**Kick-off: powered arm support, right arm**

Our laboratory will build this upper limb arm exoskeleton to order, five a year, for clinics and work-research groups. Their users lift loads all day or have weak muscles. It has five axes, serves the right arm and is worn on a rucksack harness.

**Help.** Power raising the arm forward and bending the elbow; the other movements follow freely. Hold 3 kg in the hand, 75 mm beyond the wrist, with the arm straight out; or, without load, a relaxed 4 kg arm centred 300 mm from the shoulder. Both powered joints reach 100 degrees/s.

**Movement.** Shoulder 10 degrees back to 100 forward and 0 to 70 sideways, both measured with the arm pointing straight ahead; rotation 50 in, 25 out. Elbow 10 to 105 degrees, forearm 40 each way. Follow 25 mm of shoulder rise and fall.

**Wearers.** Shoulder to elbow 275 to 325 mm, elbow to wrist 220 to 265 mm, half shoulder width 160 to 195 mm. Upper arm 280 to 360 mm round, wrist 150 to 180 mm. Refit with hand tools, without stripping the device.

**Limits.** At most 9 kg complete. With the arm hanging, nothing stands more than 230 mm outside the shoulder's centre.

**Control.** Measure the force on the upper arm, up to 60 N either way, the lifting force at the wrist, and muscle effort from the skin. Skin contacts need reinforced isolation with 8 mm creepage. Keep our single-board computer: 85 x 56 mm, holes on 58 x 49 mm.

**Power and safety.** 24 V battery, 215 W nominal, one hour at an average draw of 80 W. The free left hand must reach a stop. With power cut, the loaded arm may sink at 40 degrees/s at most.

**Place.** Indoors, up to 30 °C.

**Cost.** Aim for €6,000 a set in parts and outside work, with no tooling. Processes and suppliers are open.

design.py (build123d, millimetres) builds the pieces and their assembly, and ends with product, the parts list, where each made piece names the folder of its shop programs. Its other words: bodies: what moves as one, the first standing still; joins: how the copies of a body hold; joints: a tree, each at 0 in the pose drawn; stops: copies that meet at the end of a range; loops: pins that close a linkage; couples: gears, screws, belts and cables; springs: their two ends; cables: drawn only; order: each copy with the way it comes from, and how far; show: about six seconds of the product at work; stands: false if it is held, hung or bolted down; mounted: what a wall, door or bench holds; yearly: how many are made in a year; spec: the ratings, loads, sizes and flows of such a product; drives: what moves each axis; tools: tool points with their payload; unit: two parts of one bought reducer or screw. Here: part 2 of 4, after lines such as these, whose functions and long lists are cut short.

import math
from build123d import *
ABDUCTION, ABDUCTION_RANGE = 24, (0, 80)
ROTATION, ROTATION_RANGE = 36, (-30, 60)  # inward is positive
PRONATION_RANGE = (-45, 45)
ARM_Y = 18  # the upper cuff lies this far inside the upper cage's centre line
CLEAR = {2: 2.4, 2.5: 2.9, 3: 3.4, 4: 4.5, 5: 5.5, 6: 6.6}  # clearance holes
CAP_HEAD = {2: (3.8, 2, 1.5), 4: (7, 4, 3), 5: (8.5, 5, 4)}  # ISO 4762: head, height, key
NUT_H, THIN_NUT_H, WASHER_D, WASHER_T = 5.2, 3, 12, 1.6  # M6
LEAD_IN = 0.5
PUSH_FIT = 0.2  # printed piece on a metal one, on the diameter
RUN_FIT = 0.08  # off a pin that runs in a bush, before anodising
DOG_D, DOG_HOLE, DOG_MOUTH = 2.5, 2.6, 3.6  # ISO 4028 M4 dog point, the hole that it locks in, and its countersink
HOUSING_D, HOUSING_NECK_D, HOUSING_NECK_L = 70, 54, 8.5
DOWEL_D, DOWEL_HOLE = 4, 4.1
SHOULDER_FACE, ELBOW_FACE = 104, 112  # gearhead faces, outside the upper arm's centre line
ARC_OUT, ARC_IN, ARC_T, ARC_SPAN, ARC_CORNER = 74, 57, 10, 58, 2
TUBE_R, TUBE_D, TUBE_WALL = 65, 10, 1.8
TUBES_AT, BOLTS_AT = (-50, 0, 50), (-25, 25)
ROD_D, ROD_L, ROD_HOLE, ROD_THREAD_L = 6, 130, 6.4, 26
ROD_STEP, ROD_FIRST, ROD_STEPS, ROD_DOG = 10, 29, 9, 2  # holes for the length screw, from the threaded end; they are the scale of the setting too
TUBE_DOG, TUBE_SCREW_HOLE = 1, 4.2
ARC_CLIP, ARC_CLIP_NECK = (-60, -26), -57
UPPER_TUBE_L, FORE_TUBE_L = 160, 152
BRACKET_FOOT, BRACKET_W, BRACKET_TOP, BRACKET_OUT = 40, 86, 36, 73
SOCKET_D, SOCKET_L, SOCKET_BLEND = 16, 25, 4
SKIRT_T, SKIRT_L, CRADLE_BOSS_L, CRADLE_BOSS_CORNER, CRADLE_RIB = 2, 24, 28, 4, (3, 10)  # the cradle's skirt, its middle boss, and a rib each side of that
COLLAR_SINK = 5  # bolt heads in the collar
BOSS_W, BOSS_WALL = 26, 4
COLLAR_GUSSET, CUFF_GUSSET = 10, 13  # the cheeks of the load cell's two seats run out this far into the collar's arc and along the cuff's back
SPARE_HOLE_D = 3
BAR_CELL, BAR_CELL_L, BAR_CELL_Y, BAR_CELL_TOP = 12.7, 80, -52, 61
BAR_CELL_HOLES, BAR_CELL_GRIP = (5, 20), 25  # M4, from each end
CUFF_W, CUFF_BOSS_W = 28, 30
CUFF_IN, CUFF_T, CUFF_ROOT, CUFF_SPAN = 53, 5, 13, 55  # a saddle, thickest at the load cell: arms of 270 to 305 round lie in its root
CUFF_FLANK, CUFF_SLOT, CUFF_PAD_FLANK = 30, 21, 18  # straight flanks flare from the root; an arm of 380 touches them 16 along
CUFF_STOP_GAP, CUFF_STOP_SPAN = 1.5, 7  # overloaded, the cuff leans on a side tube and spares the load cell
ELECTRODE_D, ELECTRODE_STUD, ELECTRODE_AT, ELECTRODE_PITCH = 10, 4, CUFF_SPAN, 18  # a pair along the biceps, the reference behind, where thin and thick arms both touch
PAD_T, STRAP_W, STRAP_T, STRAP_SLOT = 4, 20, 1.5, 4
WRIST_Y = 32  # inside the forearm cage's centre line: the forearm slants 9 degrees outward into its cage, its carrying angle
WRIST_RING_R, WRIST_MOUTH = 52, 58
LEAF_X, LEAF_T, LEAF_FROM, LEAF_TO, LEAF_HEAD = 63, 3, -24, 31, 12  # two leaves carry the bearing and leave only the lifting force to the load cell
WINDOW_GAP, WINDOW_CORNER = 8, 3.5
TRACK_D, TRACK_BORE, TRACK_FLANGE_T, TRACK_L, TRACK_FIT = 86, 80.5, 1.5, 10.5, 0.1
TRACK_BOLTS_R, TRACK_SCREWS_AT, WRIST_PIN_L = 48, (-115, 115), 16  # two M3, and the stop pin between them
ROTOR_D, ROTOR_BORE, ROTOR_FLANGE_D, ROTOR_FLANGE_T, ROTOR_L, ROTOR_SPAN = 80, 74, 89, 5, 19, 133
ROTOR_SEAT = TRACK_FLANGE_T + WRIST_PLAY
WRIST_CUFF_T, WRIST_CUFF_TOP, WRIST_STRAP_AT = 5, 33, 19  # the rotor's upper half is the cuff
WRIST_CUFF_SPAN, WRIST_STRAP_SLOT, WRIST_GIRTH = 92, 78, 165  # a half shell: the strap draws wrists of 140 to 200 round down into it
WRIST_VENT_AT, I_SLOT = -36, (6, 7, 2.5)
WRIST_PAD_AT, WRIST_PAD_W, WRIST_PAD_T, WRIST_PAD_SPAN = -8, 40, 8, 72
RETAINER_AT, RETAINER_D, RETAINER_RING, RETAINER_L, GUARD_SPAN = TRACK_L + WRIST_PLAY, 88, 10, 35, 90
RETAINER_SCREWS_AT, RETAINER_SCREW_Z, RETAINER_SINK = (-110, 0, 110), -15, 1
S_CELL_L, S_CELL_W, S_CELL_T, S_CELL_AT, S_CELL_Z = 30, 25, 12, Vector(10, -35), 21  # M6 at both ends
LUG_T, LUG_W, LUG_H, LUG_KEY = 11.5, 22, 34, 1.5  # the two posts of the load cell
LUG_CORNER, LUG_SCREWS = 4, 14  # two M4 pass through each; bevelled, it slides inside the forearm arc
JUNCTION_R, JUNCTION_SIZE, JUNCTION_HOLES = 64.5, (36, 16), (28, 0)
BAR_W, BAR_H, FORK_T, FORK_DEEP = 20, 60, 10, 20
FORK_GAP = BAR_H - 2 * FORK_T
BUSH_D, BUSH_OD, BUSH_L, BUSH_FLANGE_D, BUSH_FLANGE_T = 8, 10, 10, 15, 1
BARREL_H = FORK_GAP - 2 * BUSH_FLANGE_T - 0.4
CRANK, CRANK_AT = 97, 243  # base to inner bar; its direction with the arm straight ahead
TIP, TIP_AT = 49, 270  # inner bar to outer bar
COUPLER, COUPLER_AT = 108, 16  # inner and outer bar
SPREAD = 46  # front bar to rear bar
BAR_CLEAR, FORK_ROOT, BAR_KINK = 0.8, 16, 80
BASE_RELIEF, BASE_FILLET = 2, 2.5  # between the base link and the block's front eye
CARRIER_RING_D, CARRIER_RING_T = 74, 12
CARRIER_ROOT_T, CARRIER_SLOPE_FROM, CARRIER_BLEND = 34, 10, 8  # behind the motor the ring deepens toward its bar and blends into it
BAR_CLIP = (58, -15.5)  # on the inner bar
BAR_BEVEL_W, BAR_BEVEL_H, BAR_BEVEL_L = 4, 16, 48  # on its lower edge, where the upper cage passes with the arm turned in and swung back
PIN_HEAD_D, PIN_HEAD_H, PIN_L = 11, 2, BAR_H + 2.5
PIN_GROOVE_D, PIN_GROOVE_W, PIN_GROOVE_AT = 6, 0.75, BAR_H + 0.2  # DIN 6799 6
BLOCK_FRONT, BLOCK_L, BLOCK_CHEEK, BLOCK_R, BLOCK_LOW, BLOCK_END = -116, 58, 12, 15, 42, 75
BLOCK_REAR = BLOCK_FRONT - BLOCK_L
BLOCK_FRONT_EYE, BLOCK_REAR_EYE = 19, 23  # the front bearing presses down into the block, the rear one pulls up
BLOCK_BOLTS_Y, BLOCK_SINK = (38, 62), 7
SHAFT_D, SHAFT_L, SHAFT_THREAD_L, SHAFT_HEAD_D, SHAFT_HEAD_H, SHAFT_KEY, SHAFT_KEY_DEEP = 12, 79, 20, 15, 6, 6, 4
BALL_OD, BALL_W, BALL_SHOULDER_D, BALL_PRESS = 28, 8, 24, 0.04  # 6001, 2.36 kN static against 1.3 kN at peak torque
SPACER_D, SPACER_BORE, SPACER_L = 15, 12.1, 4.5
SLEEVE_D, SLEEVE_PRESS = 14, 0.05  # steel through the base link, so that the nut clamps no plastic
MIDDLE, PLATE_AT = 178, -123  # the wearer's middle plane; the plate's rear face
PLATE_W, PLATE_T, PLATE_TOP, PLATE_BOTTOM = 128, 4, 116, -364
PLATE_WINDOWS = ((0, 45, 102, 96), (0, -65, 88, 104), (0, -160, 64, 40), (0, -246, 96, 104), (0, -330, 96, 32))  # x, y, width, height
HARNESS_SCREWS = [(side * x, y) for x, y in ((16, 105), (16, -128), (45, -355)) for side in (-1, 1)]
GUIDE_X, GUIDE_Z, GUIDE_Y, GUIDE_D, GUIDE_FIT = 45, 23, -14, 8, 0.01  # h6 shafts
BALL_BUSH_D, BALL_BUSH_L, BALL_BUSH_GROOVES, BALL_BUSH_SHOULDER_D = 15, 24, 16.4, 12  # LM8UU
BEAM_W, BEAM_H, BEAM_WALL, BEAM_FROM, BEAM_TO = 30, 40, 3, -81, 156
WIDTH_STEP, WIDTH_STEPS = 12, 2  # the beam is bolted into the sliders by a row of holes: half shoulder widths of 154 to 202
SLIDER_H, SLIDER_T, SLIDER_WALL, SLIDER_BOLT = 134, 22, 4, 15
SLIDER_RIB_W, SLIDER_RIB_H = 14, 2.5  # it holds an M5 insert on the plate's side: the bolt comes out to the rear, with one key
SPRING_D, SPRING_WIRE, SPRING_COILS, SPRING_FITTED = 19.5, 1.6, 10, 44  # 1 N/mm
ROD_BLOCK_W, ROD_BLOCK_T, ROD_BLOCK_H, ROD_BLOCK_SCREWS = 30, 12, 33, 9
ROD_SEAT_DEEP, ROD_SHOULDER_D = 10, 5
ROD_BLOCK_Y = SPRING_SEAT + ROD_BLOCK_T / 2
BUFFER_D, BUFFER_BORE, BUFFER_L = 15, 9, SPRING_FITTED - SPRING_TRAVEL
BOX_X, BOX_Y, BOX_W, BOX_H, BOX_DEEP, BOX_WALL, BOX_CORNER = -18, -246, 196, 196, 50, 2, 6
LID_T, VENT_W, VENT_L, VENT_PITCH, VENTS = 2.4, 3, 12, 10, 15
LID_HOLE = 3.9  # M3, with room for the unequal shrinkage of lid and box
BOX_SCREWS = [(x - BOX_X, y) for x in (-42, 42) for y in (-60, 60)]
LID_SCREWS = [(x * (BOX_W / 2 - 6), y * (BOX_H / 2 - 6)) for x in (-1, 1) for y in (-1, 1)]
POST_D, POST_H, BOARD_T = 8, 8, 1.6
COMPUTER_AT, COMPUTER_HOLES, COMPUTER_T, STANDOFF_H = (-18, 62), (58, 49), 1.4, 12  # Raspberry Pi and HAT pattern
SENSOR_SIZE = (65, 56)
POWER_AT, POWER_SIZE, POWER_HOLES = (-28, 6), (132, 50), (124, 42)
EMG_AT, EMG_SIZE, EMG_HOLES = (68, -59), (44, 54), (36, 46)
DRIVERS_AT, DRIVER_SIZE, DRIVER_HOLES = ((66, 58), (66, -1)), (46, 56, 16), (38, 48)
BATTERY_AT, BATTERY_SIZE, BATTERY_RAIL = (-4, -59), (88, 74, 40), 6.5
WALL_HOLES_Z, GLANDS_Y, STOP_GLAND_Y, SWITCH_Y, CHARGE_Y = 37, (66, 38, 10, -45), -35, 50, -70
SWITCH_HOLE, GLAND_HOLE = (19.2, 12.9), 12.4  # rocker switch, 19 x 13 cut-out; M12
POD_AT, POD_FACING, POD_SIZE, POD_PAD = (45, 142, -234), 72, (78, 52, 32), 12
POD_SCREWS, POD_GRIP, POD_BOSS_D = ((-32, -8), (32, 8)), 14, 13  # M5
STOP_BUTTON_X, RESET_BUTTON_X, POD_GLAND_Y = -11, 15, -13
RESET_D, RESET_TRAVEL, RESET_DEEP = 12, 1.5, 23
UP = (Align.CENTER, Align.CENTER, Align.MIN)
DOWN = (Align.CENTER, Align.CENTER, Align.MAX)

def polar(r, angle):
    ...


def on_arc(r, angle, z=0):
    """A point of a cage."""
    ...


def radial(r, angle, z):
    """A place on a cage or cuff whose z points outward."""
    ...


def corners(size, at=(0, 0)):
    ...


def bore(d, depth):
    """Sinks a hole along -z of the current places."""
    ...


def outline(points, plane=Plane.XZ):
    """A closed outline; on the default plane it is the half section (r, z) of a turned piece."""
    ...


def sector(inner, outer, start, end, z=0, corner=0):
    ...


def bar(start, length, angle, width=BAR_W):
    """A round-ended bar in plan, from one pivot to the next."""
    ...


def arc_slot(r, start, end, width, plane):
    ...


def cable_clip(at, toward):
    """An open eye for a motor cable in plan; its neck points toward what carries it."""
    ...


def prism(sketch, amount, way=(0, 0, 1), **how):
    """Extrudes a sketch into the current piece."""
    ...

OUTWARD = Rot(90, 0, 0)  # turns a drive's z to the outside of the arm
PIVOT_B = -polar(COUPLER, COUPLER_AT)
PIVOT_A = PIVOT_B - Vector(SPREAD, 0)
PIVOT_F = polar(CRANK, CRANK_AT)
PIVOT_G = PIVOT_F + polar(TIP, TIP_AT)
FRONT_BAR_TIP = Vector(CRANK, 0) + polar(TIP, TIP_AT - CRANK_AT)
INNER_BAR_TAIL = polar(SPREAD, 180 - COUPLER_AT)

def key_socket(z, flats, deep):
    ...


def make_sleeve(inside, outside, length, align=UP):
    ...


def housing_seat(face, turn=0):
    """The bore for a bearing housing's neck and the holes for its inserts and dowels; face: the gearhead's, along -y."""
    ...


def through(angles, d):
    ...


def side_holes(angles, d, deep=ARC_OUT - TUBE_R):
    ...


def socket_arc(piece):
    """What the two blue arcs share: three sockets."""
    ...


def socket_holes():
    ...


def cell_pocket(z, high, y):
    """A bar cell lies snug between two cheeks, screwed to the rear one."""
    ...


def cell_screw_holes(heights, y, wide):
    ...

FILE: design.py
COLLAR_AT = BRACKET_FOOT + ARC_T
CELL_IN_COLLAR = BAR_CELL_TOP - COLLAR_AT


def make_collar():
    low, face = CELL_IN_COLLAR + BAR_CELL_GRIP, BAR_CELL_Y - BAR_CELL / 2 - 0.3
    with BuildPart() as collar:
        socket_arc(collar)
        with Locations((0, BAR_CELL_Y + BOSS_WALL / 2, 0)):  # a channel round the load cell
            Box(BOSS_W, BAR_CELL + 0.6 + BOSS_WALL, low, align=DOWN)
        prism(outline([(face, -ARC_T), (face - COLLAR_GUSSET, -ARC_T), (face, -low)], Plane.YZ), BOSS_W / 2, (1, 0, 0), both=True)
        prism(cable_clip(ARC_CLIP, ARC_CLIP_NECK), -ARC_T)
        socket_holes()
        through(BOLTS_AT, CLEAR[6])
        with Locations(*[on_arc(TUBE_R, angle, -COLLAR_SINK) for angle in BOLTS_AT]):
            bore(WASHER_D + 0.5, SOCKET_L)
        cell_pocket(-low, BAR_CELL_GRIP, BAR_CELL_Y)
        cell_pocket(-low, low - SOCKET_L, face)  # below the socket the channel is open toward the tube
        cell_screw_holes([-CELL_IN_COLLAR - z for z in BAR_CELL_HOLES], BAR_CELL_Y, BOSS_W)
    return collar.part


def make_forearm_cradle():
    with BuildPart() as cradle:
        socket_arc(cradle)
        prism(sector(ARC_IN, ARC_IN + SKIRT_T, TUBES_AT[0], TUBES_AT[-1], -SKIRT_L), SKIRT_L - ARC_T)
        with BuildSketch(Plane.XZ.offset(ARC_IN - 1)) as boss:
            Rectangle(BOSS_W + 2 * CRADLE_RIB[0], CRADLE_BOSS_L, align=(Align.CENTER, Align.MAX))
            fillet(boss.vertices().group_by(Axis.Y)[0], CRADLE_BOSS_CORNER)
        extrude(amount=BOSS_WALL)
        with Locations((0, 1 - ARC_IN, -ARC_T)), GridLocations(BOSS_W + CRADLE_RIB[0], 0, 2, 1):
            Box(*CRADLE_RIB, SKIRT_L - ARC_T, align=(Align.CENTER, Align.MAX, Align.MAX))
        socket_holes()
        through(BOLTS_AT, CLEAR[6])
    return cradle.part


def tube(length):
    with BuildPart() as piece:
        Cylinder(TUBE_D / 2, length, align=DOWN)
        Hole(TUBE_D / 2 - TUBE_WALL)
        with Locations(Pos(0, -TUBE_D / 2, ARC_T / 2 - length) * OUTWARD):
            bore(TUBE_SCREW_HOLE, TUBE_D / 2)  # the length screw reaches the rod here
        with Locations(Pos(0, -TUBE_D / 2, -ARC_T / 2) * OUTWARD):
            bore(DOG_HOLE, TUBE_D / 2)  # locks in the base arc
    return piece.part


def make_upper_tube():
    return tube(UPPER_TUBE_L)


def make_forearm_tube():
    return tube(FORE_TUBE_L)


ROD_HOLES = [ROD_FIRST + k * ROD_STEP for k in range(ROD_STEPS)]
ROD_HOLE_DEEP = ROD_DOG + 0.2


def make_length_rod():
    with BuildPart() as rod:  # M6 at z = 0
        Cylinder(ROD_D / 2, ROD_L, align=UP)
        chamfer(rod.edges().filter_by(GeomType.CIRCLE), LEAD_IN)
        with Locations(*[Pos(0, -ROD_D / 2, z) * OUTWARD for z in ROD_HOLES]):
            bore(DOG_HOLE, ROD_HOLE_DEEP)
            Cone(DOG_HOLE / 2, DOG_MOUTH / 2, (DOG_MOUTH - DOG_HOLE) / 2, align=DOWN, mode=Mode.SUBTRACT)
    return rod.part


def make_bar_cell():
    with BuildPart() as cell:
        Box(BAR_CELL, BAR_CELL, BAR_CELL_L, align=DOWN)
        with BuildSketch(Plane.XZ):  # the two flexures
            with Locations((0, -BAR_CELL_L / 2)):
                with GridLocations(0, 12, 1, 2):
                    Circle(5)
                Rectangle(4, 12)
        extrude(amount=BAR_CELL, both=True, mode=Mode.SUBTRACT)
        with Locations(*[Pos(0, 0, z) * Rot(0, 90, 0) for z in BAR_CELL_TAPS]):
            Hole(2)
    return cell.part


BAR_CELL_TAPS = [-z for z in BAR_CELL_HOLES] + [z - BAR_CELL_L for z in BAR_CELL_HOLES]
CUFF_AT = BAR_CELL_TOP + BAR_CELL_L  # shoulder to the cuff's lower edge


def strap_slots(places):
    with Locations(*places):
        Box(STRAP_SLOT, STRAP_W + 1, 7, align=DOWN, mode=Mode.SUBTRACT)


CUFF_BACK = (CUFF_ROOT - CUFF_T) * 0.8  # the outer face is centred this far toward the load cell
CUFF_OUT = CUFF_IN + CUFF_ROOT - CUFF_BACK
ELECTRODE_SPOTS = [(-ELECTRODE_AT, CUFF_W / 2)] + [(ELECTRODE_AT, (CUFF_W + side * ELECTRODE_PITCH) / 2) for side in (-1, 1)]
ELECTRODE_L = PAD_T + CUFF_ROOT - 1


def flanks(inner, outer, start, end):
    """Both straight flanks of the upper cuff in plan, measured along them from its root."""
    with BuildSketch() as shape:
        with Locations(Rot(0, 0, CUFF_SPAN) * Pos(start, -outer)):
            Rectangle(end - start, outer - inner, align=Align.MIN)
        mirror(about=Plane.YZ)
    return shape.sketch


def make_upper_cuff():
    y, outer = BAR_CELL_Y - ARM_Y, CUFF_IN + CUFF_T
    half, face = CUFF_BOSS_W / 2, y - BAR_CELL / 2
    tube = on_arc(TUBE_R, TUBES_AT[-1]) - Vector(0, ARM_Y)
    stop = math.degrees(math.atan2(tube.X, -tube.Y))
    with BuildPart() as cuff:
        with BuildSketch() as shape:
            add(sector(CUFF_IN, CUFF_IN + 2 * CUFF_ROOT, -CUFF_SPAN, CUFF_SPAN))
            add(flanks(CUFF_IN, CUFF_IN + CUFF_ROOT, 0, CUFF_SLOT))
            with Locations((0, -CUFF_BACK)):
                Circle(CUFF_OUT, mode=Mode.INTERSECT)
            add(flanks(CUFF_IN, outer, 0, CUFF_FLANK))
            fillet(shape.vertices().sort_by(Axis.Y)[-4:], 1.5)
            Polygon((-half, face), (half, face), (half + CUFF_GUSSET, -outer), (-half - CUFF_GUSSET, -outer), align=None)
            for at in (-stop, stop):
                add(sector(outer, tube.length - TUBE_D / 2 - CUFF_STOP_GAP, at - CUFF_STOP_SPAN / 2, at + CUFF_STOP_SPAN / 2))
        extrude(amount=CUFF_W)
        with Locations((0, face, 0)):
            Box(CUFF_BOSS_W, -face - outer, CUFF_W + 3, align=(Align.CENTER, Align.MIN, Align.MIN))
        cell_pocket(0, CUFF_W + 3, y)
        with Locations((0, y, BAR_CELL_GRIP)):
            Box(BAR_CELL + 2, BAR_CELL + 2, CUFF_W, align=UP, mode=Mode.SUBTRACT)  # the flexure stays free
        cell_screw_holes(BAR_CELL_HOLES, y, CUFF_BOSS_W)
        strap_slots([radial(outer + 1, side * CUFF_SPAN, CUFF_W / 2) * Pos(side * CUFF_SLOT, 0) for side in (-1, 1)])
        with Locations(*[radial(CUFF_IN + CUFF_ROOT, angle, z) for angle, z in ELECTRODE_SPOTS]):
            bore(ELECTRODE_STUD + PUSH_FIT, CUFF_ROOT + 1)
    return cuff.part


def make_cuff_pad():
    with BuildPart() as pad:
        with BuildSketch():
            add(sector(CUFF_IN - PAD_T, CUFF_IN, -CUFF_SPAN, CUFF_SPAN))
            add(flanks(CUFF_IN - PAD_T, CUFF_IN, 0, CUFF_PAD_FLANK))
        extrude(amount=CUFF_W)
        with Locations(*[radial(CUFF_IN + 1, angle, z) for angle, z in ELECTRODE_SPOTS]):
            bore(ELECTRODE_STUD + 0.5, PAD_T + 2)
    return pad.part


def make_wrist_pad():
    with BuildPart() as pad:
        prism(sector(ROTOR_BORE / 2 - WRIST_PAD_T, ROTOR_BORE / 2, -WRIST_PAD_SPAN, WRIST_PAD_SPAN), WRIST_PAD_W)
    return pad.part


def make_electrode():
    with BuildPart() as electrode:  # dry contact with a snap stud
        revolve(outline([(0, -2), (ELECTRODE_D / 2 - 1, -2), (ELECTRODE_D / 2, -1.4), (ELECTRODE_D / 2, -0.6), (ELECTRODE_STUD / 2, -0.05), (ELECTRODE_STUD / 2, ELECTRODE_L), (0, ELECTRODE_L)]), Axis.Z)
    return electrode.part


def strap(bars, corner, centre, r):
    """A hook-and-loop strap with an eye round each of a cuff's two end bars. It leaves a bar's inner corner and lies round a limb of radius r."""
    reach = corner - centre
    touch = math.degrees(math.atan2(reach.Y, reach.X) + math.acos(r / reach.length))
    with BuildPart() as piece:
        with BuildSketch():
            Polygon(corner, corner + polar(STRAP_T, touch), centre + polar(r + STRAP_T, touch), centre + polar(r, touch), align=None)
            mirror(about=Plane.YZ)
            add(Pos(centre) * sector(r, r + STRAP_T, 90 + touch, 270 - touch))
            for end_bar in bars.faces():
                offset(end_bar, STRAP_T, mode=Mode.ADD)
            add(bars, mode=Mode.SUBTRACT)
        extrude(amount=STRAP_W)
    return piece.part


def make_upper_strap():
    corner = on_arc(CUFF_IN, CUFF_SPAN) + polar(CUFF_FLANK, CUFF_SPAN)
    return strap(flanks(CUFF_IN, CUFF_IN + CUFF_T, CUFF_SLOT + STRAP_SLOT / 2, CUFF_FLANK), corner, Vector(0, 0), CUFF_IN - PAD_T)


def make_wrist_strap():
    inner, outer, r = ROTOR_BORE / 2, ROTOR_BORE / 2 + WRIST_CUFF_T, WRIST_GIRTH / math.tau
    start = WRIST_STRAP_SLOT + math.degrees(STRAP_SLOT / 2 / outer)
    bars = sector(inner, outer, start, WRIST_CUFF_SPAN) + sector(inner, outer, -WRIST_CUFF_SPAN, -start)
    return strap(bars, on_arc(inner, WRIST_CUFF_SPAN), Vector(0, r + WRIST_PAD_T - inner), r)


def make_cable_tie(tail):
    wide, thick = ARC_OUT - ARC_IN + 0.1, 1.1
    with BuildPart() as tie:  # closed round an arc
        with BuildSketch(Plane.YZ):
            RectangleRounded(wide + 2 * thick, ARC_T + 2 * thick, 1.5)
            Rectangle(wide, ARC_T, mode=Mode.SUBTRACT)
            with Locations((2 - wide / 2, ARC_T / 2 + 0.5)):
                Rectangle(thick, tail, align=(Align.CENTER, Align.MIN))
        extrude(amount=1.6, both=True)
        with Locations((0, 2 - wide / 2, ARC_T / 2 + 0.5)):
            Box(4.4, 5, 5, align=UP)
    return tie.part


def make_cell_plug():
    with BuildPart() as plug:  # keyed four-pole plug and socket, mated
        Box(12, 6, 8, align=UP)
        with Locations((0, 0, 8)):
            Box(10, 4.5, 4, align=UP)
        with Locations((0, -3, 6)):
            Box(4, 2, 6)
    return plug.part


# ======== Wrist
WRIST_CENTRE = Vector(0, WRIST_Y)
WRIST_STOP = on_arc(TRACK_BOLTS_R, 0)
TRACK_HOLES = [on_arc(TRACK_BOLTS_R, angle) for angle in TRACK_SCREWS_AT]
LUGS = [Pos(S_CELL_AT) * Rot(0, 0, turn) * Pos(S_CELL_L / 2, 0) for turn in (0, 180)]  # on the arc, and on the bearing's tongue
LUG_SCREW_X = (LUG_T - LUG_KEY) / 2
LUG_HOLES = [(lug * Pos(LUG_SCREW_X, side * LUG_SCREWS / 2)).position for lug in LUGS for side in (-1, 1)]
JUNCTION = Rot(0, 0, BOLTS_AT[1]) * Pos(0, -JUNCTION_R)
JUNCTION_TAPS = [(JUNCTION * Pos(side * JUNCTION_HOLES[0] / 2, 0)).position for side in (-1, 1)]


def wrist_window():
    """Corners of the opening that parts the bearing from the arc, but for the two leaves."""
    leaf, gap, r = LEAF_X - LEAF_T, WINDOW_GAP, WRIST_RING_R
    land, tongue = (S_CELL_AT.X + side * (S_CELL_L / 2 - 2 * LUG_KEY) for side in (1, -1))
    tip, heel = S_CELL_AT.Y - LUG_W / 2, S_CELL_AT.X - S_CELL_L / 2 - LUG_T - 2
    rim = [tuple(WRIST_CENTRE + polar(r / math.cos(math.radians(15)), angle))[:2] for angle in (-15, -45, -75)]
    return [(leaf, LEAF_FROM), (leaf, LEAF_TO), (r, LEAF_TO), *rim, (tongue, LEAF_FROM), (tongue, tip), (heel, tip), (-r, rim[0][1]), (-r, LEAF_TO),
            (-leaf, LEAF_TO), (-leaf, LEAF_FROM), (2.5 * gap - leaf, LEAF_FROM), (heel - 0.7 * gap, tip - gap), (land, tip - gap), (land, LEAF_FROM)]


def wrist_shape():
    """The wrist ring in plan, before its seat and mouth are cut."""
    heel, shoulder = math.degrees(math.asin(LEAF_X / ARC_OUT)), Vector(LEAF_X, LEAF_TO + LEAF_HEAD)
    reach = shoulder - WRIST_CENTRE
    touch = math.degrees(math.atan2(reach.Y, reach.X) + math.acos(WRIST_RING_R / reach.length))
    with BuildSketch() as window:
        Polygon(*wrist_window(), align=None)
        fillet(window.vertices(), WINDOW_CORNER)
    with BuildSketch() as shape:
        with BuildLine():
            CenterArc((0, 0), ARC_OUT, -90 - heel, 2 * heel)
            Polyline(on_arc(ARC_OUT, heel), shoulder, WRIST_CENTRE + polar(WRIST_RING_R, touch))
            CenterArc(WRIST_CENTRE, WRIST_RING_R, touch, 180 - 2 * touch)
            Polyline(WRIST_CENTRE + polar(WRIST_RING_R, 180 - touch), (-shoulder.X, shoulder.Y), on_arc(ARC_OUT, -heel))
        make_face()
        fillet(shape.vertices().sort_by(Axis.Y)[:4], 2 * ARC_CORNER)
        add(window.sketch, mode=Mode.SUBTRACT)
    return shape.sketch


def wrist_mouth():
    Box(WRIST_MOUTH, TRACK_D, 4 * ARC_T, align=(Align.CENTER, Align.MIN, Align.CENTER), mode=Mode.SUBTRACT)


def make_wrist_ring():
    with BuildPart() as ring:
        prism(wrist_shape(), -ARC_T)
        with Locations(WRIST_CENTRE):
            Hole(TRACK_D / 2)
            Cone(TRACK_D / 2, TRACK_D / 2 + LEAD_IN, LEAD_IN, align=DOWN, mode=Mode.SUBTRACT)
            wrist_mouth()
            with Locations(WRIST_STOP):
                Hole(DOWEL_D / 2)
        with Locations(*JUNCTION_TAPS, *[WRIST_CENTRE + at for at in TRACK_HOLES]):
            Hole(1.5)  # M3
        with Locations(*LUG_HOLES):
            Hole(2)  # M4
        through(TUBES_AT[::2], ROD_HOLE)
        through(TUBES_AT[1:2], ROD_D)  # M6
        through(BOLTS_AT, CLEAR[6])
        side_holes(TUBES_AT + BOLTS_AT, 4)  # M4
    return ring.part


TRACK_R = (TRACK_D - TRACK_FIT) / 2
TRACK_OUTSIDE = [(TRACK_R - LEAD_IN, -TRACK_L), (TRACK_R, LEAD_IN - TRACK_L), (TRACK_R, 0), (WRIST_RING_R, 0), (WRIST_RING_R, TRACK_FLANGE_T)]
TRACK_INSIDE = [(TRACK_BORE / 2 + LEAD_IN, TRACK_FLANGE_T), (TRACK_BORE / 2, TRACK_FLANGE_T - LEAD_IN), (TRACK_BORE / 2, -TRACK_L)]


def make_wrist_track():
    with BuildPart() as track:
        revolve(outline(TRACK_OUTSIDE + TRACK_INSIDE), Axis.Z)
        wrist_mouth()
        with Locations(*TRACK_HOLES):
            Hole(CLEAR[3] / 2)
        with Locations(WRIST_STOP):
            Hole(DOWEL_HOLE / 2)
    return track.part


def i_slot(deep):
    """An I-shaped vent along y of the current places."""
    wide, long, slit = I_SLOT
    Box(slit, long, deep, align=DOWN, mode=Mode.SUBTRACT)
    with GridLocations(0, long, 1, 2):
        Box(wide, slit, deep, align=DOWN, mode=Mode.SUBTRACT)


def make_wrist_rotor():
    inner, outer, top = ROTOR_BORE / 2, ROTOR_BORE / 2 + WRIST_CUFF_T, ROTOR_SEAT + ROTOR_FLANGE_T
    start, end = PRONATION_RANGE
    with BuildPart() as rotor:
        revolve(outline([(inner + 1, -ROTOR_L), (ROTOR_D / 2 - LEAD_IN, -ROTOR_L), (ROTOR_D / 2, LEAD_IN - ROTOR_L), (ROTOR_D / 2, ROTOR_SEAT), (ROTOR_FLANGE_D / 2, ROTOR_SEAT),
                         (ROTOR_FLANGE_D / 2, top), (outer, top), (outer, WRIST_CUFF_TOP), (inner + 1, WRIST_CUFF_TOP), (inner, WRIST_CUFF_TOP - 1), (inner, 1 - ROTOR_L)]), Axis.Z)
        prism(sector(inner - 1, ROTOR_FLANGE_D, -ROTOR_SPAN, ROTOR_SPAN, -ROTOR_L), ROTOR_L + WRIST_CUFF_TOP, mode=Mode.INTERSECT)
        prism(sector(inner - 1, ROTOR_FLANGE_D, WRIST_CUFF_SPAN, 360 - WRIST_CUFF_SPAN, top), WRIST_CUFF_TOP, mode=Mode.SUBTRACT)
        prism(sector(ROTOR_D / 2 + 1, TRACK_BOLTS_R + 6, start - 9, end + 9, ROTOR_SEAT, 2), ROTOR_FLANGE_T)
        prism(arc_slot(TRACK_BOLTS_R, start - 90 + 0.3, end - 90 - 0.3, DOWEL_D + 0.6, Plane.XY.offset(ROTOR_SEAT)), ROTOR_FLANGE_T, mode=Mode.SUBTRACT)
        with Locations(*[radial(ROTOR_D / 2, angle, RETAINER_SCREW_Z) for angle in RETAINER_SCREWS_AT]):
            bore(4, 5)  # M3 inserts
        strap_slots([radial(outer + 1, side * WRIST_STRAP_SLOT, WRIST_STRAP_AT) for side in (-1, 1)])
        with Locations(radial(outer + 1, WRIST_VENT_AT, top + 7)):
            i_slot(7)
            with Locations((0, 13)):
                Box(6, 2.5, 7, align=DOWN, mode=Mode.SUBTRACT)
    return rotor.part


def make_wrist_retainer():
    inner, outer = (ROTOR_D + PUSH_FIT) / 2, RETAINER_D / 2
    with BuildPart() as retainer:
        revolve(outline([(inner + LEAD_IN, 0), (outer, 0), (outer, -RETAINER_L), (inner, -RETAINER_L), (inner, -LEAD_IN)]), Axis.Z)
        prism(sector(inner - 1, outer + 1, ROTOR_SPAN, 360 - ROTOR_SPAN), -RETAINER_L, mode=Mode.SUBTRACT)
        prism(sector(inner - 1, outer + 1, GUARD_SPAN, 360 - GUARD_SPAN, -RETAINER_L), RETAINER_L - RETAINER_RING, mode=Mode.SUBTRACT)  # leaves the hand guard
        prism(outline([(-inner, -RETAINER_L), (inner, -RETAINER_L), (24, 5 - RETAINER_L), (7, 16 - RETAINER_L), (-10, 7 - RETAINER_L)]), outer + 1, (0, -1, 0), mode=Mode.SUBTRACT)  # room for the knuckles
        with Locations(*[radial(outer + 1, side * 42, 10 - RETAINER_L) for side in (-1, 1)]):
            Box(11, 3, 7, align=DOWN, mode=Mode.SUBTRACT)  # for a hand loop
        with Locations(*[radial(outer - RETAINER_SINK, angle, RETAINER_SCREW_Z + RETAINER_AT) for angle in RETAINER_SCREWS_AT]):
            bore(CLEAR[3], 5)
            Cylinder(3.1, 2, align=UP, mode=Mode.SUBTRACT)
    return retainer.part


def make_cell_post():
    with BuildPart() as post:  # the load cell ends at x = 0, in a groove that keys it
        with BuildSketch() as shape:
            with Locations((LUG_T, 0)):
                Rectangle(LUG_T + LUG_KEY, LUG_W, align=(Align.MAX, Align.CENTER))
            chamfer(shape.vertices().group_by(Axis.X)[-1], LUG_CORNER)
        extrude(amount=LUG_H)
        with Locations((0, 0, S_CELL_Z - S_CELL_W / 2 - 1)):
            Box(LUG_KEY, S_CELL_T + PUSH_FIT, LUG_H, align=(Align.MAX, Align.CENTER, Align.MIN), mode=Mode.SUBTRACT)
        with Locations((LUG_SCREW_X, 0, LUG_H)), GridLocations(0, LUG_SCREWS, 1, 2):
            bore(CLEAR[4], LUG_H)
        with Locations(*[Rot(0, 0, turn) * Pos(side * (LUG_SCREW_X - 1), -LUG_W / 2, I_SLOT[1]) * OUTWARD for turn, side in ((0, 1), (180, -1))]):
            i_slot(3)
        with Locations(Pos(LUG_T, 0, S_CELL_Z) * Rot(0, 90, 0)):
            bore(CLEAR[6], LUG_T)
    return post.part


def make_s_cell():
    with BuildPart() as cell:  # it measures along x
        with BuildSketch(Plane.XZ):
            RectangleRounded(S_CELL_L, S_CELL_W, 1)
            with Locations((-6.5, 2.5), (6.5, -2.5)):
                SlotOverall(S_CELL_W, 1.5, rotation=90, mode=Mode.SUBTRACT)
            with GridLocations(0, 7, 1, 2):
                Circle(4, mode=Mode.SUBTRACT)
        extrude(amount=S_CELL_T / 2, both=True)
        with Locations(Pos(S_CELL_L / 2, 0, 0) * Rot(0, 90, 0), Pos(-S_CELL_L / 2, 0, 0) * Rot(0, -90, 0)):
            bore(6, 8)
    return cell.part


# ======== Shoulder linkage; each bar lies along x from its first pivot, with the pins along z
def pin_holes(points, d, high):
    with Locations(*points):
        Hole(d / 2)
        for turn in (0, 180):
            with Locations(Rot(turn, 0, 0) * Pos(0, 0, high / 2)):
                Cone(d / 2, d / 2 + LEAD_IN, LEAD_IN, align=DOWN, mode=Mode.SUBTRACT)


def fork_end(length, passing, base):
    """The tall end of a bar: a fork at the origin. passing: the way of the inner bar from the far pivot, when folded; base: the way of the base link where it comes nearest."""
    with BuildSketch() as tall:
        SlotCenterPoint((length / 2, 0), (length, 0), BAR_W)
        with Locations((length, 0)):
            Rectangle(BAR_W, 2 * BAR_W, align=(Align.MIN, Align.CENTER), mode=Mode.SUBTRACT)
        add(bar((CRANK, 0), COUPLER, passing, BAR_W + 2 * BAR_CLEAR), mode=Mode.SUBTRACT)
    prism(tall.sketch, BAR_H / 2, both=True)
    with Locations((FORK_ROOT, 0, 0)):
        Box(2 * FORK_ROOT, 2 * BAR_W, FORK_GAP, align=(Align.MAX, Align.CENTER, Align.CENTER), mode=Mode.SUBTRACT)
    prism(bar((0, 0), SPREAD, base, BAR_W + 2 * BAR_CLEAR), FORK_GAP / 2, both=True, mode=Mode.SUBTRACT)


FOLDED, UNFOLDED = (CRANK_AT + limit for limit in ROTATION_RANGE)  # direction of the rear and front bars at the outer and the inner stop


def make_rear_bar():
    with BuildPart() as link:
        prism(bar((0, 0), CRANK, 0), BARREL_H / 2, both=True)
        fork_end(CRANK - 26, 360 - FOLDED, 360 - UNFOLDED)
        pin_holes([(0, 0)], BUSH_D, BAR_H)
        pin_holes([(CRANK, 0)], BUSH_OD, BARREL_H)
    return link.part


def make_front_bar():
    with BuildPart() as link:
        prism(bar((0, 0), CRANK, 0), BARREL_H / 2, both=True)
        prism(bar((CRANK, 0), TIP, TIP_AT - CRANK_AT), BARREL_H / 2, both=True)
        fork_end(CRANK / 2, 360 - FOLDED + COUPLER_AT, 180 - FOLDED)
        pin_holes([(0, 0)], BUSH_D, BAR_H)
        pin_holes([(CRANK, 0), FRONT_BAR_TIP], BUSH_OD, BARREL_H)
    return link.part


def make_inner_bar():
    wide, wall = BAR_W + 2 * BAR_CLEAR, BAR_W / 2 + 4
    tail = Pos(INNER_BAR_TAIL) * Rot(0, 0, -COUPLER_AT)
    with BuildPart() as link:
        with BuildSketch(Plane.XY.offset(FORK_GAP / 2)) as plate:
            add(bar((0, 0), COUPLER, 0))
            add(bar(INNER_BAR_TAIL, SPREAD, -COUPLER_AT))
            with Locations(tail):
                Polygon((0, -wall), (20, -wall), (SPREAD, 1 - BAR_W / 2), (SPREAD, 0), (-9, 0), (-9, -4), align=None)
            fillet(plate.vertices().sort_by_distance((0, BAR_W / 2, FORK_GAP / 2))[0], BAR_KINK)
        extrude(amount=FORK_T)
        mirror(about=Plane.XY)
        with BuildSketch():  # web: the front bar meets its two bevels at the ends of the swing, and they bear the wearer's own 30 N m; the third clears the carrier
            with Locations((COUPLER / 2, 0)):
                Rectangle(COUPLER - 2 * FORK_DEEP, BAR_W)
            add(bar((0, 0), CRANK, FOLDED - 180 - COUPLER_AT), mode=Mode.SUBTRACT)
            add(bar((0, 0), TIP, TIP_AT + ROTATION_RANGE[1] - COUPLER_AT), mode=Mode.SUBTRACT)
            add(bar((COUPLER, 0), TIP, TIP_AT + ROTATION_RANGE[0] - COUPLER_AT, wide), mode=Mode.SUBTRACT)
        extrude(amount=FORK_GAP / 2, both=True)
        with BuildSketch():  # wall round the rear bar's barrel
            with Locations(tail):
                Polygon((0, -wall), (20, -wall), (20, -4), (0, -4), align=None)
            add(bar(INNER_BAR_TAIL, CRANK, FOLDED - 180 - COUPLER_AT, wide), mode=Mode.SUBTRACT)
        extrude(amount=FORK_GAP / 2, both=True)
        bevel = [(BAR_W / 2 - BAR_BEVEL_W, -BAR_H / 2), (BAR_W / 2, -BAR_H / 2), (BAR_W / 2, BAR_BEVEL_H - BAR_H / 2)]
        prism(outline(bevel, Plane.YZ.offset(COUPLER - FORK_DEEP)), BAR_BEVEL_L, (-1, 0, 0), mode=Mode.SUBTRACT)
        prism(cable_clip(BAR_CLIP, 90), FORK_T / 2, both=True)
        pin_holes([INNER_BAR_TAIL, (0, 0), (COUPLER, 0)], BUSH_D, BAR_H)
        with Locations(*[tail * Pos(8, -wall, side * (BAR_H - FORK_T) / 2) * OUTWARD for side in (-1, 1)]):
            bore(SPARE_HOLE_D, 6)
    return link.part


def make_outer_bar():
    with BuildPart() as link:
        prism(bar((0, 0), COUPLER, 0), BAR_H / 2, both=True)
        chamfer(link.edges().group_by(Axis.Z)[0] + link.edges().group_by(Axis.Z)[-1], 1)
        Box(4 * COUPLER, 2 * BAR_W, FORK_GAP, mode=Mode.SUBTRACT)
        with BuildSketch() as web:  # its two bevels clear the front bar and the carrier
            with Locations((COUPLER / 2, 0)):
                Rectangle(COUPLER - 2 * FORK_DEEP, BAR_W)
            chamfer(web.vertices().group_by(Axis.Y)[0], 4)
            add(bar((0, 0), TIP, TIP_AT + ROTATION_RANGE[0] - 180 - COUPLER_AT, BAR_W + 2 * BAR_CLEAR), mode=Mode.SUBTRACT)
            add(bar((COUPLER, 0), TIP, TIP_AT + ROTATION_RANGE[1] - 180 - COUPLER_AT, BAR_W + 2 * BAR_CLEAR), mode=Mode.SUBTRACT)
        extrude(amount=FORK_GAP / 2, both=True)
        pin_holes([(0, 0), (COUPLER, 0)], BUSH_D, BAR_H)
    return link.part

def make_drive_carrier():
    seat, r = SHOULDER_FACE - HOUSING_NECK_L, CARRIER_RING_D / 2
    rim, root = -seat - CARRIER_RING_T, -seat - CARRIER_ROOT_T
    with BuildPart() as carrier:  # about the shoulder's centre
        with BuildSketch(Plane.XZ.offset(seat)) as ring:
            Circle(r)
            Rectangle(-PIVOT_F.X, BARREL_H, align=(Align.MAX, Align.CENTER))
            fillet(ring.vertices().group_by(Axis.X)[1], CARRIER_BLEND)
        extrude(amount=CARRIER_ROOT_T)
        with BuildSketch():  # slope from the root down to the rim
            Polygon((-r, root), (r, root), (r, rim), (CARRIER_SLOPE_FROM, rim), align=None)
        extrude(amount=CARRIER_RING_D, both=True, mode=Mode.SUBTRACT)
        prism(bar(PIVOT_F, TIP, TIP_AT), BARREL_H / 2, both=True)
        with Locations(Pos(0, -seat, 0) * OUTWARD):
            bore(HOUSING_D + 1, seat)
        housing_seat(SHOULDER_FACE)
        pin_holes([PIVOT_F, PIVOT_G], BUSH_OD, BARREL_H)
    return carrier.part


BARREL_FRONT, BARREL_REAR = BLOCK_FRONT - BALL_W - SPACER_L, BLOCK_REAR + BALL_W + SPACER_L


def make_base_link():
    with BuildPart() as link:  # about the shoulder's centre
        with BuildSketch():
            add(bar(PIVOT_A, SPREAD, 0))
            Polygon((BARREL_REAR, PIVOT_B.Y), (BLOCK_FRONT, PIVOT_B.Y), (BLOCK_FRONT, -BLOCK_R - 3), (BARREL_REAR, -BLOCK_R - 3), align=None)
            with Locations((BARREL_FRONT, -BLOCK_FRONT_EYE - BASE_RELIEF)):
                RectangleRounded(BLOCK_CHEEK + 2 * BASE_RELIEF, BAR_W, BASE_FILLET, align=Align.MIN, mode=Mode.SUBTRACT)
        extrude(amount=BARREL_H / 2, both=True)
        with BuildSketch(Plane.YZ.offset(BARREL_REAR)):  # the neck's two flats are the stops of the abduction
            Circle(BLOCK_R - 1)
            Polygon((-BLOCK_R - 4, -BLOCK_R), (-4, -BLOCK_R), (-4, BLOCK_R), (-BLOCK_R - 4, BLOCK_R), align=None)
            Polygon((-4, -BLOCK_R), (4, 2 - BLOCK_R), (4, BLOCK_R - 2), (-4, BLOCK_R), align=None)  # they run out into the round
            Circle(SLEEVE_D / 2, mode=Mode.SUBTRACT)
        extrude(amount=BARREL_FRONT - BARREL_REAR)
        pin_holes([PIVOT_A, PIVOT_B], BUSH_OD, BARREL_H)
    return link.part


PIN_R = (BUSH_D - RUN_FIT) / 2
PIN_SHANK = [(PIN_R - LEAD_IN, PIN_L), (PIN_R, PIN_L - LEAD_IN), (PIN_R, 0), (PIN_HEAD_D / 2, 0), (PIN_HEAD_D / 2, -PIN_HEAD_H)]


def make_pivot_pin():
    with BuildPart() as pin:
        revolve(outline([(0, PIN_L), *PIN_SHANK, (0, -PIN_HEAD_H)]), Axis.Z)
        with BuildSketch(Plane.XZ):
            with Locations((PIN_GROOVE_D / 2, PIN_GROOVE_AT)):
                Rectangle(2, PIN_GROOVE_W, align=Align.MIN)
        revolve(axis=Axis.Z, mode=Mode.SUBTRACT)
    return pin.part


# ======== Abduction joint
BEAM_X = PLATE_AT - GUIDE_Z
ALONG_X = Rot(0, 90, 0)


def make_abduction_block():
    with BuildPart() as block:  # about the shoulder's centre
        with BuildSketch(Plane.YZ.offset(BLOCK_REAR)) as side:
            with Locations((-BLOCK_R, BLOCK_R)):
                Rectangle(BLOCK_R + BLOCK_END, BLOCK_R + BLOCK_LOW, align=(Align.MIN, Align.MAX))
            fillet(side.vertices().group_by(Axis.X)[0].sort_by(Axis.Y)[-1], BLOCK_R)
        extrude(amount=BLOCK_L)
        with BuildSketch(Plane.YZ.offset(BLOCK_REAR + BLOCK_CHEEK)):  # floor and far wall stop the base link
            with Locations((BLOCK_R + 1, -BLOCK_R)):
                Rectangle(3 * BLOCK_R, 3 * BLOCK_R, align=(Align.MAX, Align.MIN))
            with Locations(Rot(0, 0, 90 - ABDUCTION_RANGE[1]) * Pos(BLOCK_R, 0)):
                Rectangle(BLOCK_R, 4 * BLOCK_R, align=(Align.MIN, Align.CENTER), mode=Mode.SUBTRACT)
        extrude(amount=BLOCK_L - 2 * BLOCK_CHEEK, mode=Mode.SUBTRACT)
        for face, eye in ((Pos(BLOCK_FRONT, 0, 0) * ALONG_X, BLOCK_FRONT_EYE), (Pos(BLOCK_REAR, 0, 0) * Rot(0, -90, 0), BLOCK_REAR_EYE)):
            with Locations(face):
                Cylinder(eye, BLOCK_CHEEK, align=DOWN)
                bore(BALL_OD - BALL_PRESS, BALL_W)
                bore(BALL_SHOULDER_D, BLOCK_CHEEK)
                Cone((BALL_OD - BALL_PRESS) / 2, (BALL_OD - BALL_PRESS) / 2 + LEAD_IN, LEAD_IN, align=DOWN, mode=Mode.SUBTRACT)
        with Locations((BEAM_X, MIDDLE - BEAM_TO, GUIDE_Y)):
            Box(BEAM_W + 2 * PUSH_FIT, BLOCK_END, BEAM_H + 2 * PUSH_FIT, align=(Align.CENTER, Align.MIN, Align.CENTER), mode=Mode.SUBTRACT)
        with Locations(*[Pos(BLOCK_FRONT, y, GUIDE_Y) * ALONG_X for y in BLOCK_BOLTS_Y]):
            bore(CLEAR[5], BLOCK_L)
            bore(9.5, BLOCK_SINK)
        with Locations((BLOCK_FRONT - BLOCK_L / 2, -BLOCK_R, -24)):
            Box(22, 26, 6, align=(Align.CENTER, Align.MIN, Align.CENTER), mode=Mode.SUBTRACT)  # lightening slot
    return block.part


SHAFT_SHANK = [(SHAFT_D / 2 - 1.2, -SHAFT_L), (SHAFT_D / 2, 1.2 - SHAFT_L), (SHAFT_D / 2, 0), (SHAFT_HEAD_D / 2 - 0.25, 0), (SHAFT_HEAD_D / 2, LEAD_IN)]
SHAFT_HEAD = [(SHAFT_HEAD_D / 2, SHAFT_HEAD_H - 1), (SHAFT_HEAD_D / 2 - 1, SHAFT_HEAD_H)]
SHAFT_PILOT_DEEP = SHAFT_KEY_DEEP + 1.5


def make_abduction_shaft():
    floor = SHAFT_HEAD_H - SHAFT_PILOT_DEEP
    with BuildPart() as shaft:
        revolve(outline([(0, -SHAFT_L), *SHAFT_SHANK, *SHAFT_HEAD, (SHAFT_KEY / 2, SHAFT_HEAD_H), (SHAFT_KEY / 2, floor), (0, floor - SHAFT_KEY / 2 / math.tan(math.radians(70)))]), Axis.Z)
        key_socket(SHAFT_HEAD_H, SHAFT_KEY + 0.1, SHAFT_KEY_DEEP)
    return shaft.part


def make_bearing_spacer():
    return make_sleeve(SPACER_BORE, SPACER_D, SPACER_L)


def make_barrel_sleeve():
    with BuildPart() as sleeve:
        Cylinder((SLEEVE_D + SLEEVE_PRESS) / 2, BARREL_FRONT - BARREL_REAR, align=UP)
        chamfer(sleeve.edges().sort_by(Axis.Z)[-1], 0.3)
        Hole(SPACER_BORE / 2)
    return sleeve.part


# ======== Back unit
ROD_BLOCKS = [(x, GUIDE_Y + y) for y in (-ROD_BLOCK_Y, ROD_BLOCK_Y) for x in (-GUIDE_X, GUIDE_X)]
ROD_BLOCK_HOLES = [(x + side * ROD_BLOCK_SCREWS, y) for x, y in ROD_BLOCKS for side in (-1, 1)]
PLATE_BOX_HOLES = [(x + BOX_X, y + BOX_Y) for x, y in BOX_SCREWS]
PLATE_CORNER = 8
BEAM_ROW = [side * (GUIDE_X - SLIDER_BOLT + k * WIDTH_STEP) for side in (-1, 1) for k in range(-WIDTH_STEPS, WIDTH_STEPS + 1)]
BEAM_BOLTS = sorted(BEAM_ROW) + [MIDDLE - y for y in BLOCK_BOLTS_Y]
BEAM_SLOT_W, BEAM_SLOT_L = 10, 2 * WIDTH_STEPS * WIDTH_STEP  # the guide rods pass here
ALONG_Y = Rot(-90, 0, 0)


def make_back_plate():
    with BuildPart() as plate:
        with BuildSketch():
            with Locations((0, (PLATE_TOP + PLATE_BOTTOM) / 2)):
                RectangleRounded(PLATE_W, PLATE_TOP - PLATE_BOTTOM, PLATE_CORNER)
            for x, y, wide, high in PLATE_WINDOWS:
                with Locations((x, y)):
                    RectangleRounded(wide, high, PLATE_CORNER, mode=Mode.SUBTRACT)
            for holes, d in ((HARNESS_SCREWS, CLEAR[5]), (ROD_BLOCK_HOLES, CLEAR[4]), (PLATE_BOX_HOLES, 4)):
                with Locations(*holes):
                    Circle(d / 2, mode=Mode.SUBTRACT)
        extrude(amount=-PLATE_T)
    return plate.part


ROD_BLOCK_DRILL = 13


def make_rod_block():
    with BuildPart() as block:
        Box(ROD_BLOCK_W, ROD_BLOCK_T, ROD_BLOCK_H, align=UP)
        with Locations(Pos(0, ROD_BLOCK_T / 2, GUIDE_Z) * ALONG_Y):
            bore(ROD_SHOULDER_D, ROD_BLOCK_T)
            bore(GUIDE_D, ROD_SEAT_DEEP)
            Cone(GUIDE_D / 2, GUIDE_D / 2 + LEAD_IN, LEAD_IN, align=DOWN, mode=Mode.SUBTRACT)
            with Locations((0, 0, -ROD_SEAT_DEEP)):  # the drill's cone is the shoulder
                Cone(ROD_SHOULDER_D / 2, GUIDE_D / 2, 0.9, align=DOWN, mode=Mode.SUBTRACT)
        with Locations((0, 0, ROD_BLOCK_H)):
            bore(4, ROD_BLOCK_H - GUIDE_Z)  # M4 set screw
        with GridLocations(2 * ROD_BLOCK_SCREWS, 0, 2, 1):
            Cylinder(2, ROD_BLOCK_DRILL, align=UP, mode=Mode.SUBTRACT)  # M4
    return block.part


def make_slider():
    sleeve, waist, girth = SLIDER_T / 2, BEAM_H / 2 + SLIDER_WALL, BEAM_W / 2 + SLIDER_WALL
    with BuildPart() as slider:  # the guide rod is y, the beam x
        with BuildSketch(Plane.YZ.offset(-sleeve)):
            Polygon((-SLIDER_H / 2, -sleeve), (-waist, -girth), (waist, -girth), (SLIDER_H / 2, -sleeve), (SLIDER_H / 2, sleeve), (waist, girth), (-waist, girth), (-SLIDER_H / 2, sleeve), align=None)
        extrude(amount=SLIDER_T)
        with BuildSketch(Plane.YZ):
            Rectangle(2 * waist, 2 * girth)
        extrude(amount=SLIDER_BOLT + SLIDER_RIB_W / 2)
        with Locations((-sleeve, 0, -girth)):
            Box(sleeve + SLIDER_BOLT + SLIDER_RIB_W / 2, SLIDER_RIB_W, SLIDER_RIB_H, align=(Align.MIN, Align.CENTER, Align.MAX))
        Box(4 * SLIDER_T, BEAM_H + 2 * PUSH_FIT, BEAM_W + 2 * PUSH_FIT, mode=Mode.SUBTRACT)
        with Locations((SLIDER_BOLT, 0, 0)):
            Hole(CLEAR[5] / 2)
            bore(6, girth + SLIDER_RIB_H)  # M5 insert
        with Locations(*[Rot(turn, 0, 0) * Pos(0, 0, SLIDER_H / 2) for turn in (-90, 90)]):
            bore(BALL_BUSH_SHOULDER_D, SLIDER_H / 2)
            bore(BALL_BUSH_D, BALL_BUSH_L)
            with Locations((0, 0, -BALL_BUSH_L)):  # the drill's cone is the shoulder
                Cone(BALL_BUSH_SHOULDER_D / 2, BALL_BUSH_D / 2, 0.9, align=DOWN, mode=Mode.SUBTRACT)
            Cone(BALL_BUSH_D / 2, BALL_BUSH_D / 2 + LEAD_IN, LEAD_IN, align=DOWN, mode=Mode.SUBTRACT)
    return slider.part


def make_shoulder_beam():
    with BuildPart() as beam:
        with BuildSketch(Plane.YZ.offset(BEAM_FROM)):
            Rectangle(BEAM_H, BEAM_W)
            Rectangle(BEAM_H - 2 * BEAM_WALL, BEAM_W - 2 * BEAM_WALL, mode=Mode.SUBTRACT)
        extrude(amount=BEAM_TO - BEAM_FROM)
        with Locations(*[(x, 0) for x in BEAM_BOLTS]):
            Hole(CLEAR[5] / 2)
        with BuildSketch(Plane.XZ):
            with GridLocations(2 * GUIDE_X, 0, 2, 1):
                SlotCenterToCenter(BEAM_SLOT_L, BEAM_SLOT_W)
        extrude(amount=BEAM_H, both=True, mode=Mode.SUBTRACT)
    return beam.part


def make_lower_spring():
    return make_sleeve(SPRING_D - 2 * SPRING_WIRE, SPRING_D, SPRING_FITTED)


def make_upper_spring():
    return make_sleeve(SPRING_D - 2 * SPRING_WIRE, SPRING_D, SPRING_FITTED)


def make_buffer():
    return make_sleeve(BUFFER_BORE, BUFFER_D, BUFFER_L)


# ======== Electronics
COMPUTER_POSTS = corners(COMPUTER_HOLES, COMPUTER_AT)
BOARD_POSTS = corners(POWER_HOLES, POWER_AT) + corners(EMG_HOLES, EMG_AT)
DRIVER_POSTS = [post for at in DRIVERS_AT for post in corners(DRIVER_HOLES, at)[::3]]
DRIVER_RESTS = [post for at in DRIVERS_AT for post in corners(DRIVER_HOLES, at)[1:3]]
LEFT_WALL = Rot(0, -90, 0)
GLAND_PLACES = [Pos(BOX_W / 2, y, WALL_HOLES_Z) * ALONG_X for y in GLANDS_Y] + [Pos(-BOX_W / 2, STOP_GLAND_Y, WALL_HOLES_Z) * LEFT_WALL]
SWITCH_PLACE = Pos(-BOX_W / 2, SWITCH_Y, WALL_HOLES_Z + 2) * LEFT_WALL * Rot(0, 0, 90)
CHARGE_PLACE = Pos(-BOX_W / 2, CHARGE_Y, WALL_HOLES_Z) * LEFT_WALL
POD_PLACE = Location(Plane(POD_AT, x_dir=polar(1, POD_FACING + 90), z_dir=polar(1, POD_FACING)))
STOP_BUTTON_PLACE, RESET_BUTTON_PLACE = (Pos(x, POD_SIZE[1] / 2, POD_SIZE[2] / 2 - 1) * ALONG_Y for x in (STOP_BUTTON_X, RESET_BUTTON_X))
POD_GLAND_PLACE = Pos(POD_SIZE[0] / 2, POD_GLAND_Y, POD_SIZE[2] / 2 - 1) * ALONG_X


def make_electronics_box():
    with BuildPart() as box:
        with BuildSketch():
            RectangleRounded(BOX_W, BOX_H, BOX_CORNER)
        extrude(amount=BOX_DEEP)
        with BuildSketch(Plane.XY.offset(BOX_WALL)):
            RectangleRounded(BOX_W - 2 * BOX_WALL, BOX_H - 2 * BOX_WALL, BOX_CORNER - BOX_WALL)
            with Locations(*corners((BOX_W, BOX_H))):  # posts for the lid's screws
                RectangleRounded(21, 21, 3, mode=Mode.SUBTRACT)
        extrude(amount=BOX_DEEP, mode=Mode.SUBTRACT)
        with Locations(*COMPUTER_POSTS, *BOARD_POSTS, *DRIVER_POSTS, *DRIVER_RESTS):
            Cylinder(POST_D / 2, POST_H, align=UP)
        with Locations(BATTERY_AT):  # battery bay: two rails and a fence
            with GridLocations(BATTERY_SIZE[0] - 16, 0, 2, 1):
                Box(3, BATTERY_SIZE[1], BATTERY_RAIL, align=UP)
            with GridLocations(BATTERY_SIZE[0] + 2.6, 0, 2, 1):
                Box(2, BATTERY_SIZE[1] - 24, 22, align=UP)
            with Locations((0, BATTERY_SIZE[1] / 2 + 1.3)):
                Box(BATTERY_SIZE[0] - 30, 2, 22, align=UP)
        with Locations((0, 0, POST_H)):
            with Locations(*COMPUTER_POSTS):
                bore(3.5, 5.5)  # M2.5 inserts
            with Locations(*BOARD_POSTS, *DRIVER_POSTS):
                bore(4, 6)  # M3 inserts
        with Locations(*[(x, y, BOX_DEEP) for x, y in LID_SCREWS]):
            bore(4, 8)  # M3 inserts
        with Locations(*[(x, y, BOX_WALL) for x, y in BOX_SCREWS]):
            bore(CLEAR[4], BOX_WALL)
        with Locations(*GLAND_PLACES):
            bore(GLAND_HOLE, BOX_WALL)
        with Locations(CHARGE_PLACE):
            bore(8.3, BOX_WALL)
        with Locations(SWITCH_PLACE):
            Box(*SWITCH_HOLE, BOX_WALL, align=DOWN, mode=Mode.SUBTRACT)
        with Locations((0, BOX_H / 2, 24), (0, -BOX_H / 2, 24)), Locations((0, 0, -9), (0, 0, 9)), GridLocations(VENT_PITCH, 0, VENTS, 1):
            Box(VENT_W, 2 * BOX_WALL, VENT_L, mode=Mode.SUBTRACT)  # air in below, out above
    return box.part


def make_box_lid():
    with BuildPart() as lid:
        with BuildSketch():
            RectangleRounded(BOX_W, BOX_H, BOX_CORNER)
            with Locations(*LID_SCREWS):
                Circle(LID_HOLE / 2, mode=Mode.SUBTRACT)
            with Locations((0, 58)), GridLocations(VENT_PITCH, VENT_L + 5, VENTS, 3):
                SlotOverall(VENT_L, VENT_W, rotation=90, mode=Mode.SUBTRACT)
        extrude(amount=LID_T)
        chamfer(lid.faces().sort_by(Axis.Z)[-1].outer_wire().edges(), LEAD_IN)
        inside = (BOX_W - 2 * BOX_WALL - 2.6, BOX_H - 2 * BOX_WALL - 2.6)
        with GridLocations(inside[0], 0, 2, 1):  # lips locate it
            Box(2, BOX_H - 30, 2, align=DOWN)
        with GridLocations(0, inside[1], 1, 2):
            Box(BOX_W - 30, 2, 2, align=DOWN)
    return lid.part


def make_stop_pod():
    wide, high, deep = POD_SIZE
    with BuildPart() as pod:  # the belt's pad closes its back
        with BuildSketch():
            RectangleRounded(wide, high, 4)
        extrude(amount=deep)
        chamfer(pod.edges().group_by(Axis.Z)[-1], 1)
        with BuildSketch():
            RectangleRounded(wide - 2 * BOX_WALL, high - 2 * BOX_WALL, 4 - BOX_WALL)
            with Locations(*POD_SCREWS):
                Circle(POD_BOSS_D / 2, mode=Mode.SUBTRACT)
        extrude(amount=deep - BOX_WALL, mode=Mode.SUBTRACT)
        with Locations(*[(x, y, deep) for x, y in POD_SCREWS]):
            bore(CLEAR[5], deep)
            bore(CAP_HEAD[5][0] + 1, deep - POD_GRIP)
        for place, d in ((STOP_BUTTON_PLACE, 16.3), (RESET_BUTTON_PLACE, RESET_D + PUSH_FIT), (POD_GLAND_PLACE, GLAND_HOLE)):
            with Locations(place):
                bore(d, BOX_WALL)
    return pod.part


BATTERY_PAD = (70, 56, 5)  # squeezed by 1.5 under the lid


def make_battery_pad():
    with BuildPart() as foam:
        with BuildSketch():
            RectangleRounded(*BATTERY_PAD[:2], 5)
        extrude(amount=-BATTERY_PAD[2])
    return foam.part


def make_battery():
    with BuildPart() as battery:  # seven 21700 cells with their protection board
        Box(*BATTERY_SIZE, align=UP)
        fillet(battery.edges().filter_by(Axis.Y), 6)
    return battery.part


BOARD_CORNER = 3


def bare_board(size, holes, d):
    with BuildPart() as board:
        with BuildSketch():
            RectangleRounded(*size, BOARD_CORNER)
            with Locations(*set(corners(holes))):
                Circle(d / 2, mode=Mode.SUBTRACT)
        extrude(amount=BOARD_T)
    return board.part


def make_power_board():
    return bare_board(POWER_SIZE, POWER_HOLES, 3.2)


def make_sensor_board():
    return bare_board(SENSOR_SIZE, COMPUTER_HOLES, 2.7)


def make_emg_board():
    return bare_board(EMG_SIZE, EMG_HOLES, 3.2)


def make_junction_board():
    return bare_board(JUNCTION_SIZE, JUNCTION_HOLES, 3.2)


def make_computer():
    with BuildPart() as computer:
        with BuildSketch():
            with Locations((10, 0)):
                RectangleRounded(85, 56, BOARD_CORNER)
            with Locations(*corners(COMPUTER_HOLES)):
                Circle(1.35, mode=Mode.SUBTRACT)
        extrude(amount=COMPUTER_T)
        for x, y, size in ((0, 24.5, (51, 5, 2.4)), (-3, 4, (15, 15, 2.4)), (12, 4, (10, 14, 1.2)), (43, 17.5, (19, 16, 13.5)), (44, -1, (17, 13, 16)), (44, -19, (17, 13, 16)), (-21, -24, (9, 7.5, 3.2))):
            with Locations((x, y, COMPUTER_T)):  # header, chips and sockets
                Box(*size, align=UP)
    return computer.part


def make_motor_driver():
    wide, long, high = DRIVER_SIZE
    with BuildPart() as driver:
        Box(wide, long, 2, align=UP)  # heat spreader
        Box(wide - 16, long - 2, high - 4, align=UP)
        with GridLocations(wide - 9, 0, 2, 1):
            Box(8, long - 20, high, align=UP)  # keyed terminals: supply and signals, motor and Hall sensors
        with Locations(*corners(DRIVER_HOLES)[::3]):
            Hole(1.6)
    return driver.part


def make_standoff():
    with BuildPart() as standoff:
        with BuildSketch():
            RegularPolygon(2.5, 6, major_radius=False)
        extrude(amount=STANDOFF_H)
        Cylinder(1.25, 6, align=DOWN)
        with Locations((0, 0, STANDOFF_H)):
            bore(2.5, 5)
    return standoff.part


def make_gland():
    with BuildPart() as gland:
        revolve(outline([(3.5, -8), (6, -8), (6, 5.5), (8.4, 5.5), (8.4, 16), (6, 22), (3.5, 22)]), Axis.Z)
        with BuildSketch():
            RegularPolygon(7.5, 6, major_radius=False)
            Circle(3.5, mode=Mode.SUBTRACT)
        extrude(amount=3.5)
    return gland.part


def make_main_switch():
    with BuildPart() as switch:
        Box(21, 15, 2, align=UP)
        Box(19, 12.7, 11, align=DOWN)
        prism(outline([(-8.3, 2), (8.3, 2), (8.3, 5), (-8.3, 2.4)]), 5, (0, 1, 0), both=True)
        with GridLocations(7, 0, 2, 1):
            Box(0.8, 4.8, 17.1, align=DOWN)
    return switch.part


def make_charge_socket():
    with BuildPart() as socket:
        revolve(outline([(0, -13), (3.25, -13), (3.25, -8), (4, -8), (4, 0), (5, 0), (5, 2), (2.9, 2), (2.9, -8), (1, -8), (1, 1), (0, 1)]), Axis.Z)
    return socket.part


def make_stop_body():
    with BuildPart() as body:
        Cylinder(10, 5, align=UP)
        Cylinder(8, 9.5, align=DOWN)
        with Locations((0, 0, 5)):
            bore(13.4, 5)
    return body.part


def make_stop_head():
    with BuildPart() as head:
        with Locations((0, 0, 13)):
            Cylinder(15, 14, align=UP)
        fillet(head.edges().group_by(Axis.Z)[-1], 7)
        with Locations((0, 0, 4.2)):
            Cylinder(6.65, 10, align=UP)
    return head.part


def make_stop_nut():
    with BuildPart() as nut:
        with Locations((0, 0, -BOX_WALL)):
            Cylinder(10, 4, align=DOWN)
        with PolarLocations(10, 12):
            Hole(1)
        Hole(8)
    return nut.part


def make_stop_contacts():
    with BuildPart() as contacts:
        with Locations((0, 0, -9.5)):
            Box(20, 20, 6, align=DOWN)
            Box(17.3, 17.8, 18.5, align=DOWN)
            with GridLocations(0, 13, 1, 2):
                Box(2.8, 0.5, 24.5, align=DOWN)  # solder tabs
    return contacts.part


def make_reset_body():
    with BuildPart() as body:
        Cylinder(7, 1.5, align=UP)
        chamfer(body.edges().sort_by(Axis.Z)[-1], 0.8)
        Cylinder(RESET_D / 2, 12, align=DOWN)
        Cylinder(RESET_D / 2 - 1, 18, align=DOWN)
        with GridLocations(5, 0, 2, 1):
            Box(0.5, 2.2, RESET_DEEP, align=DOWN)  # solder tabs
        with Locations((0, 0, 1.5)):
            bore(9.2, 2.6 + RESET_TRAVEL)
    return body.part
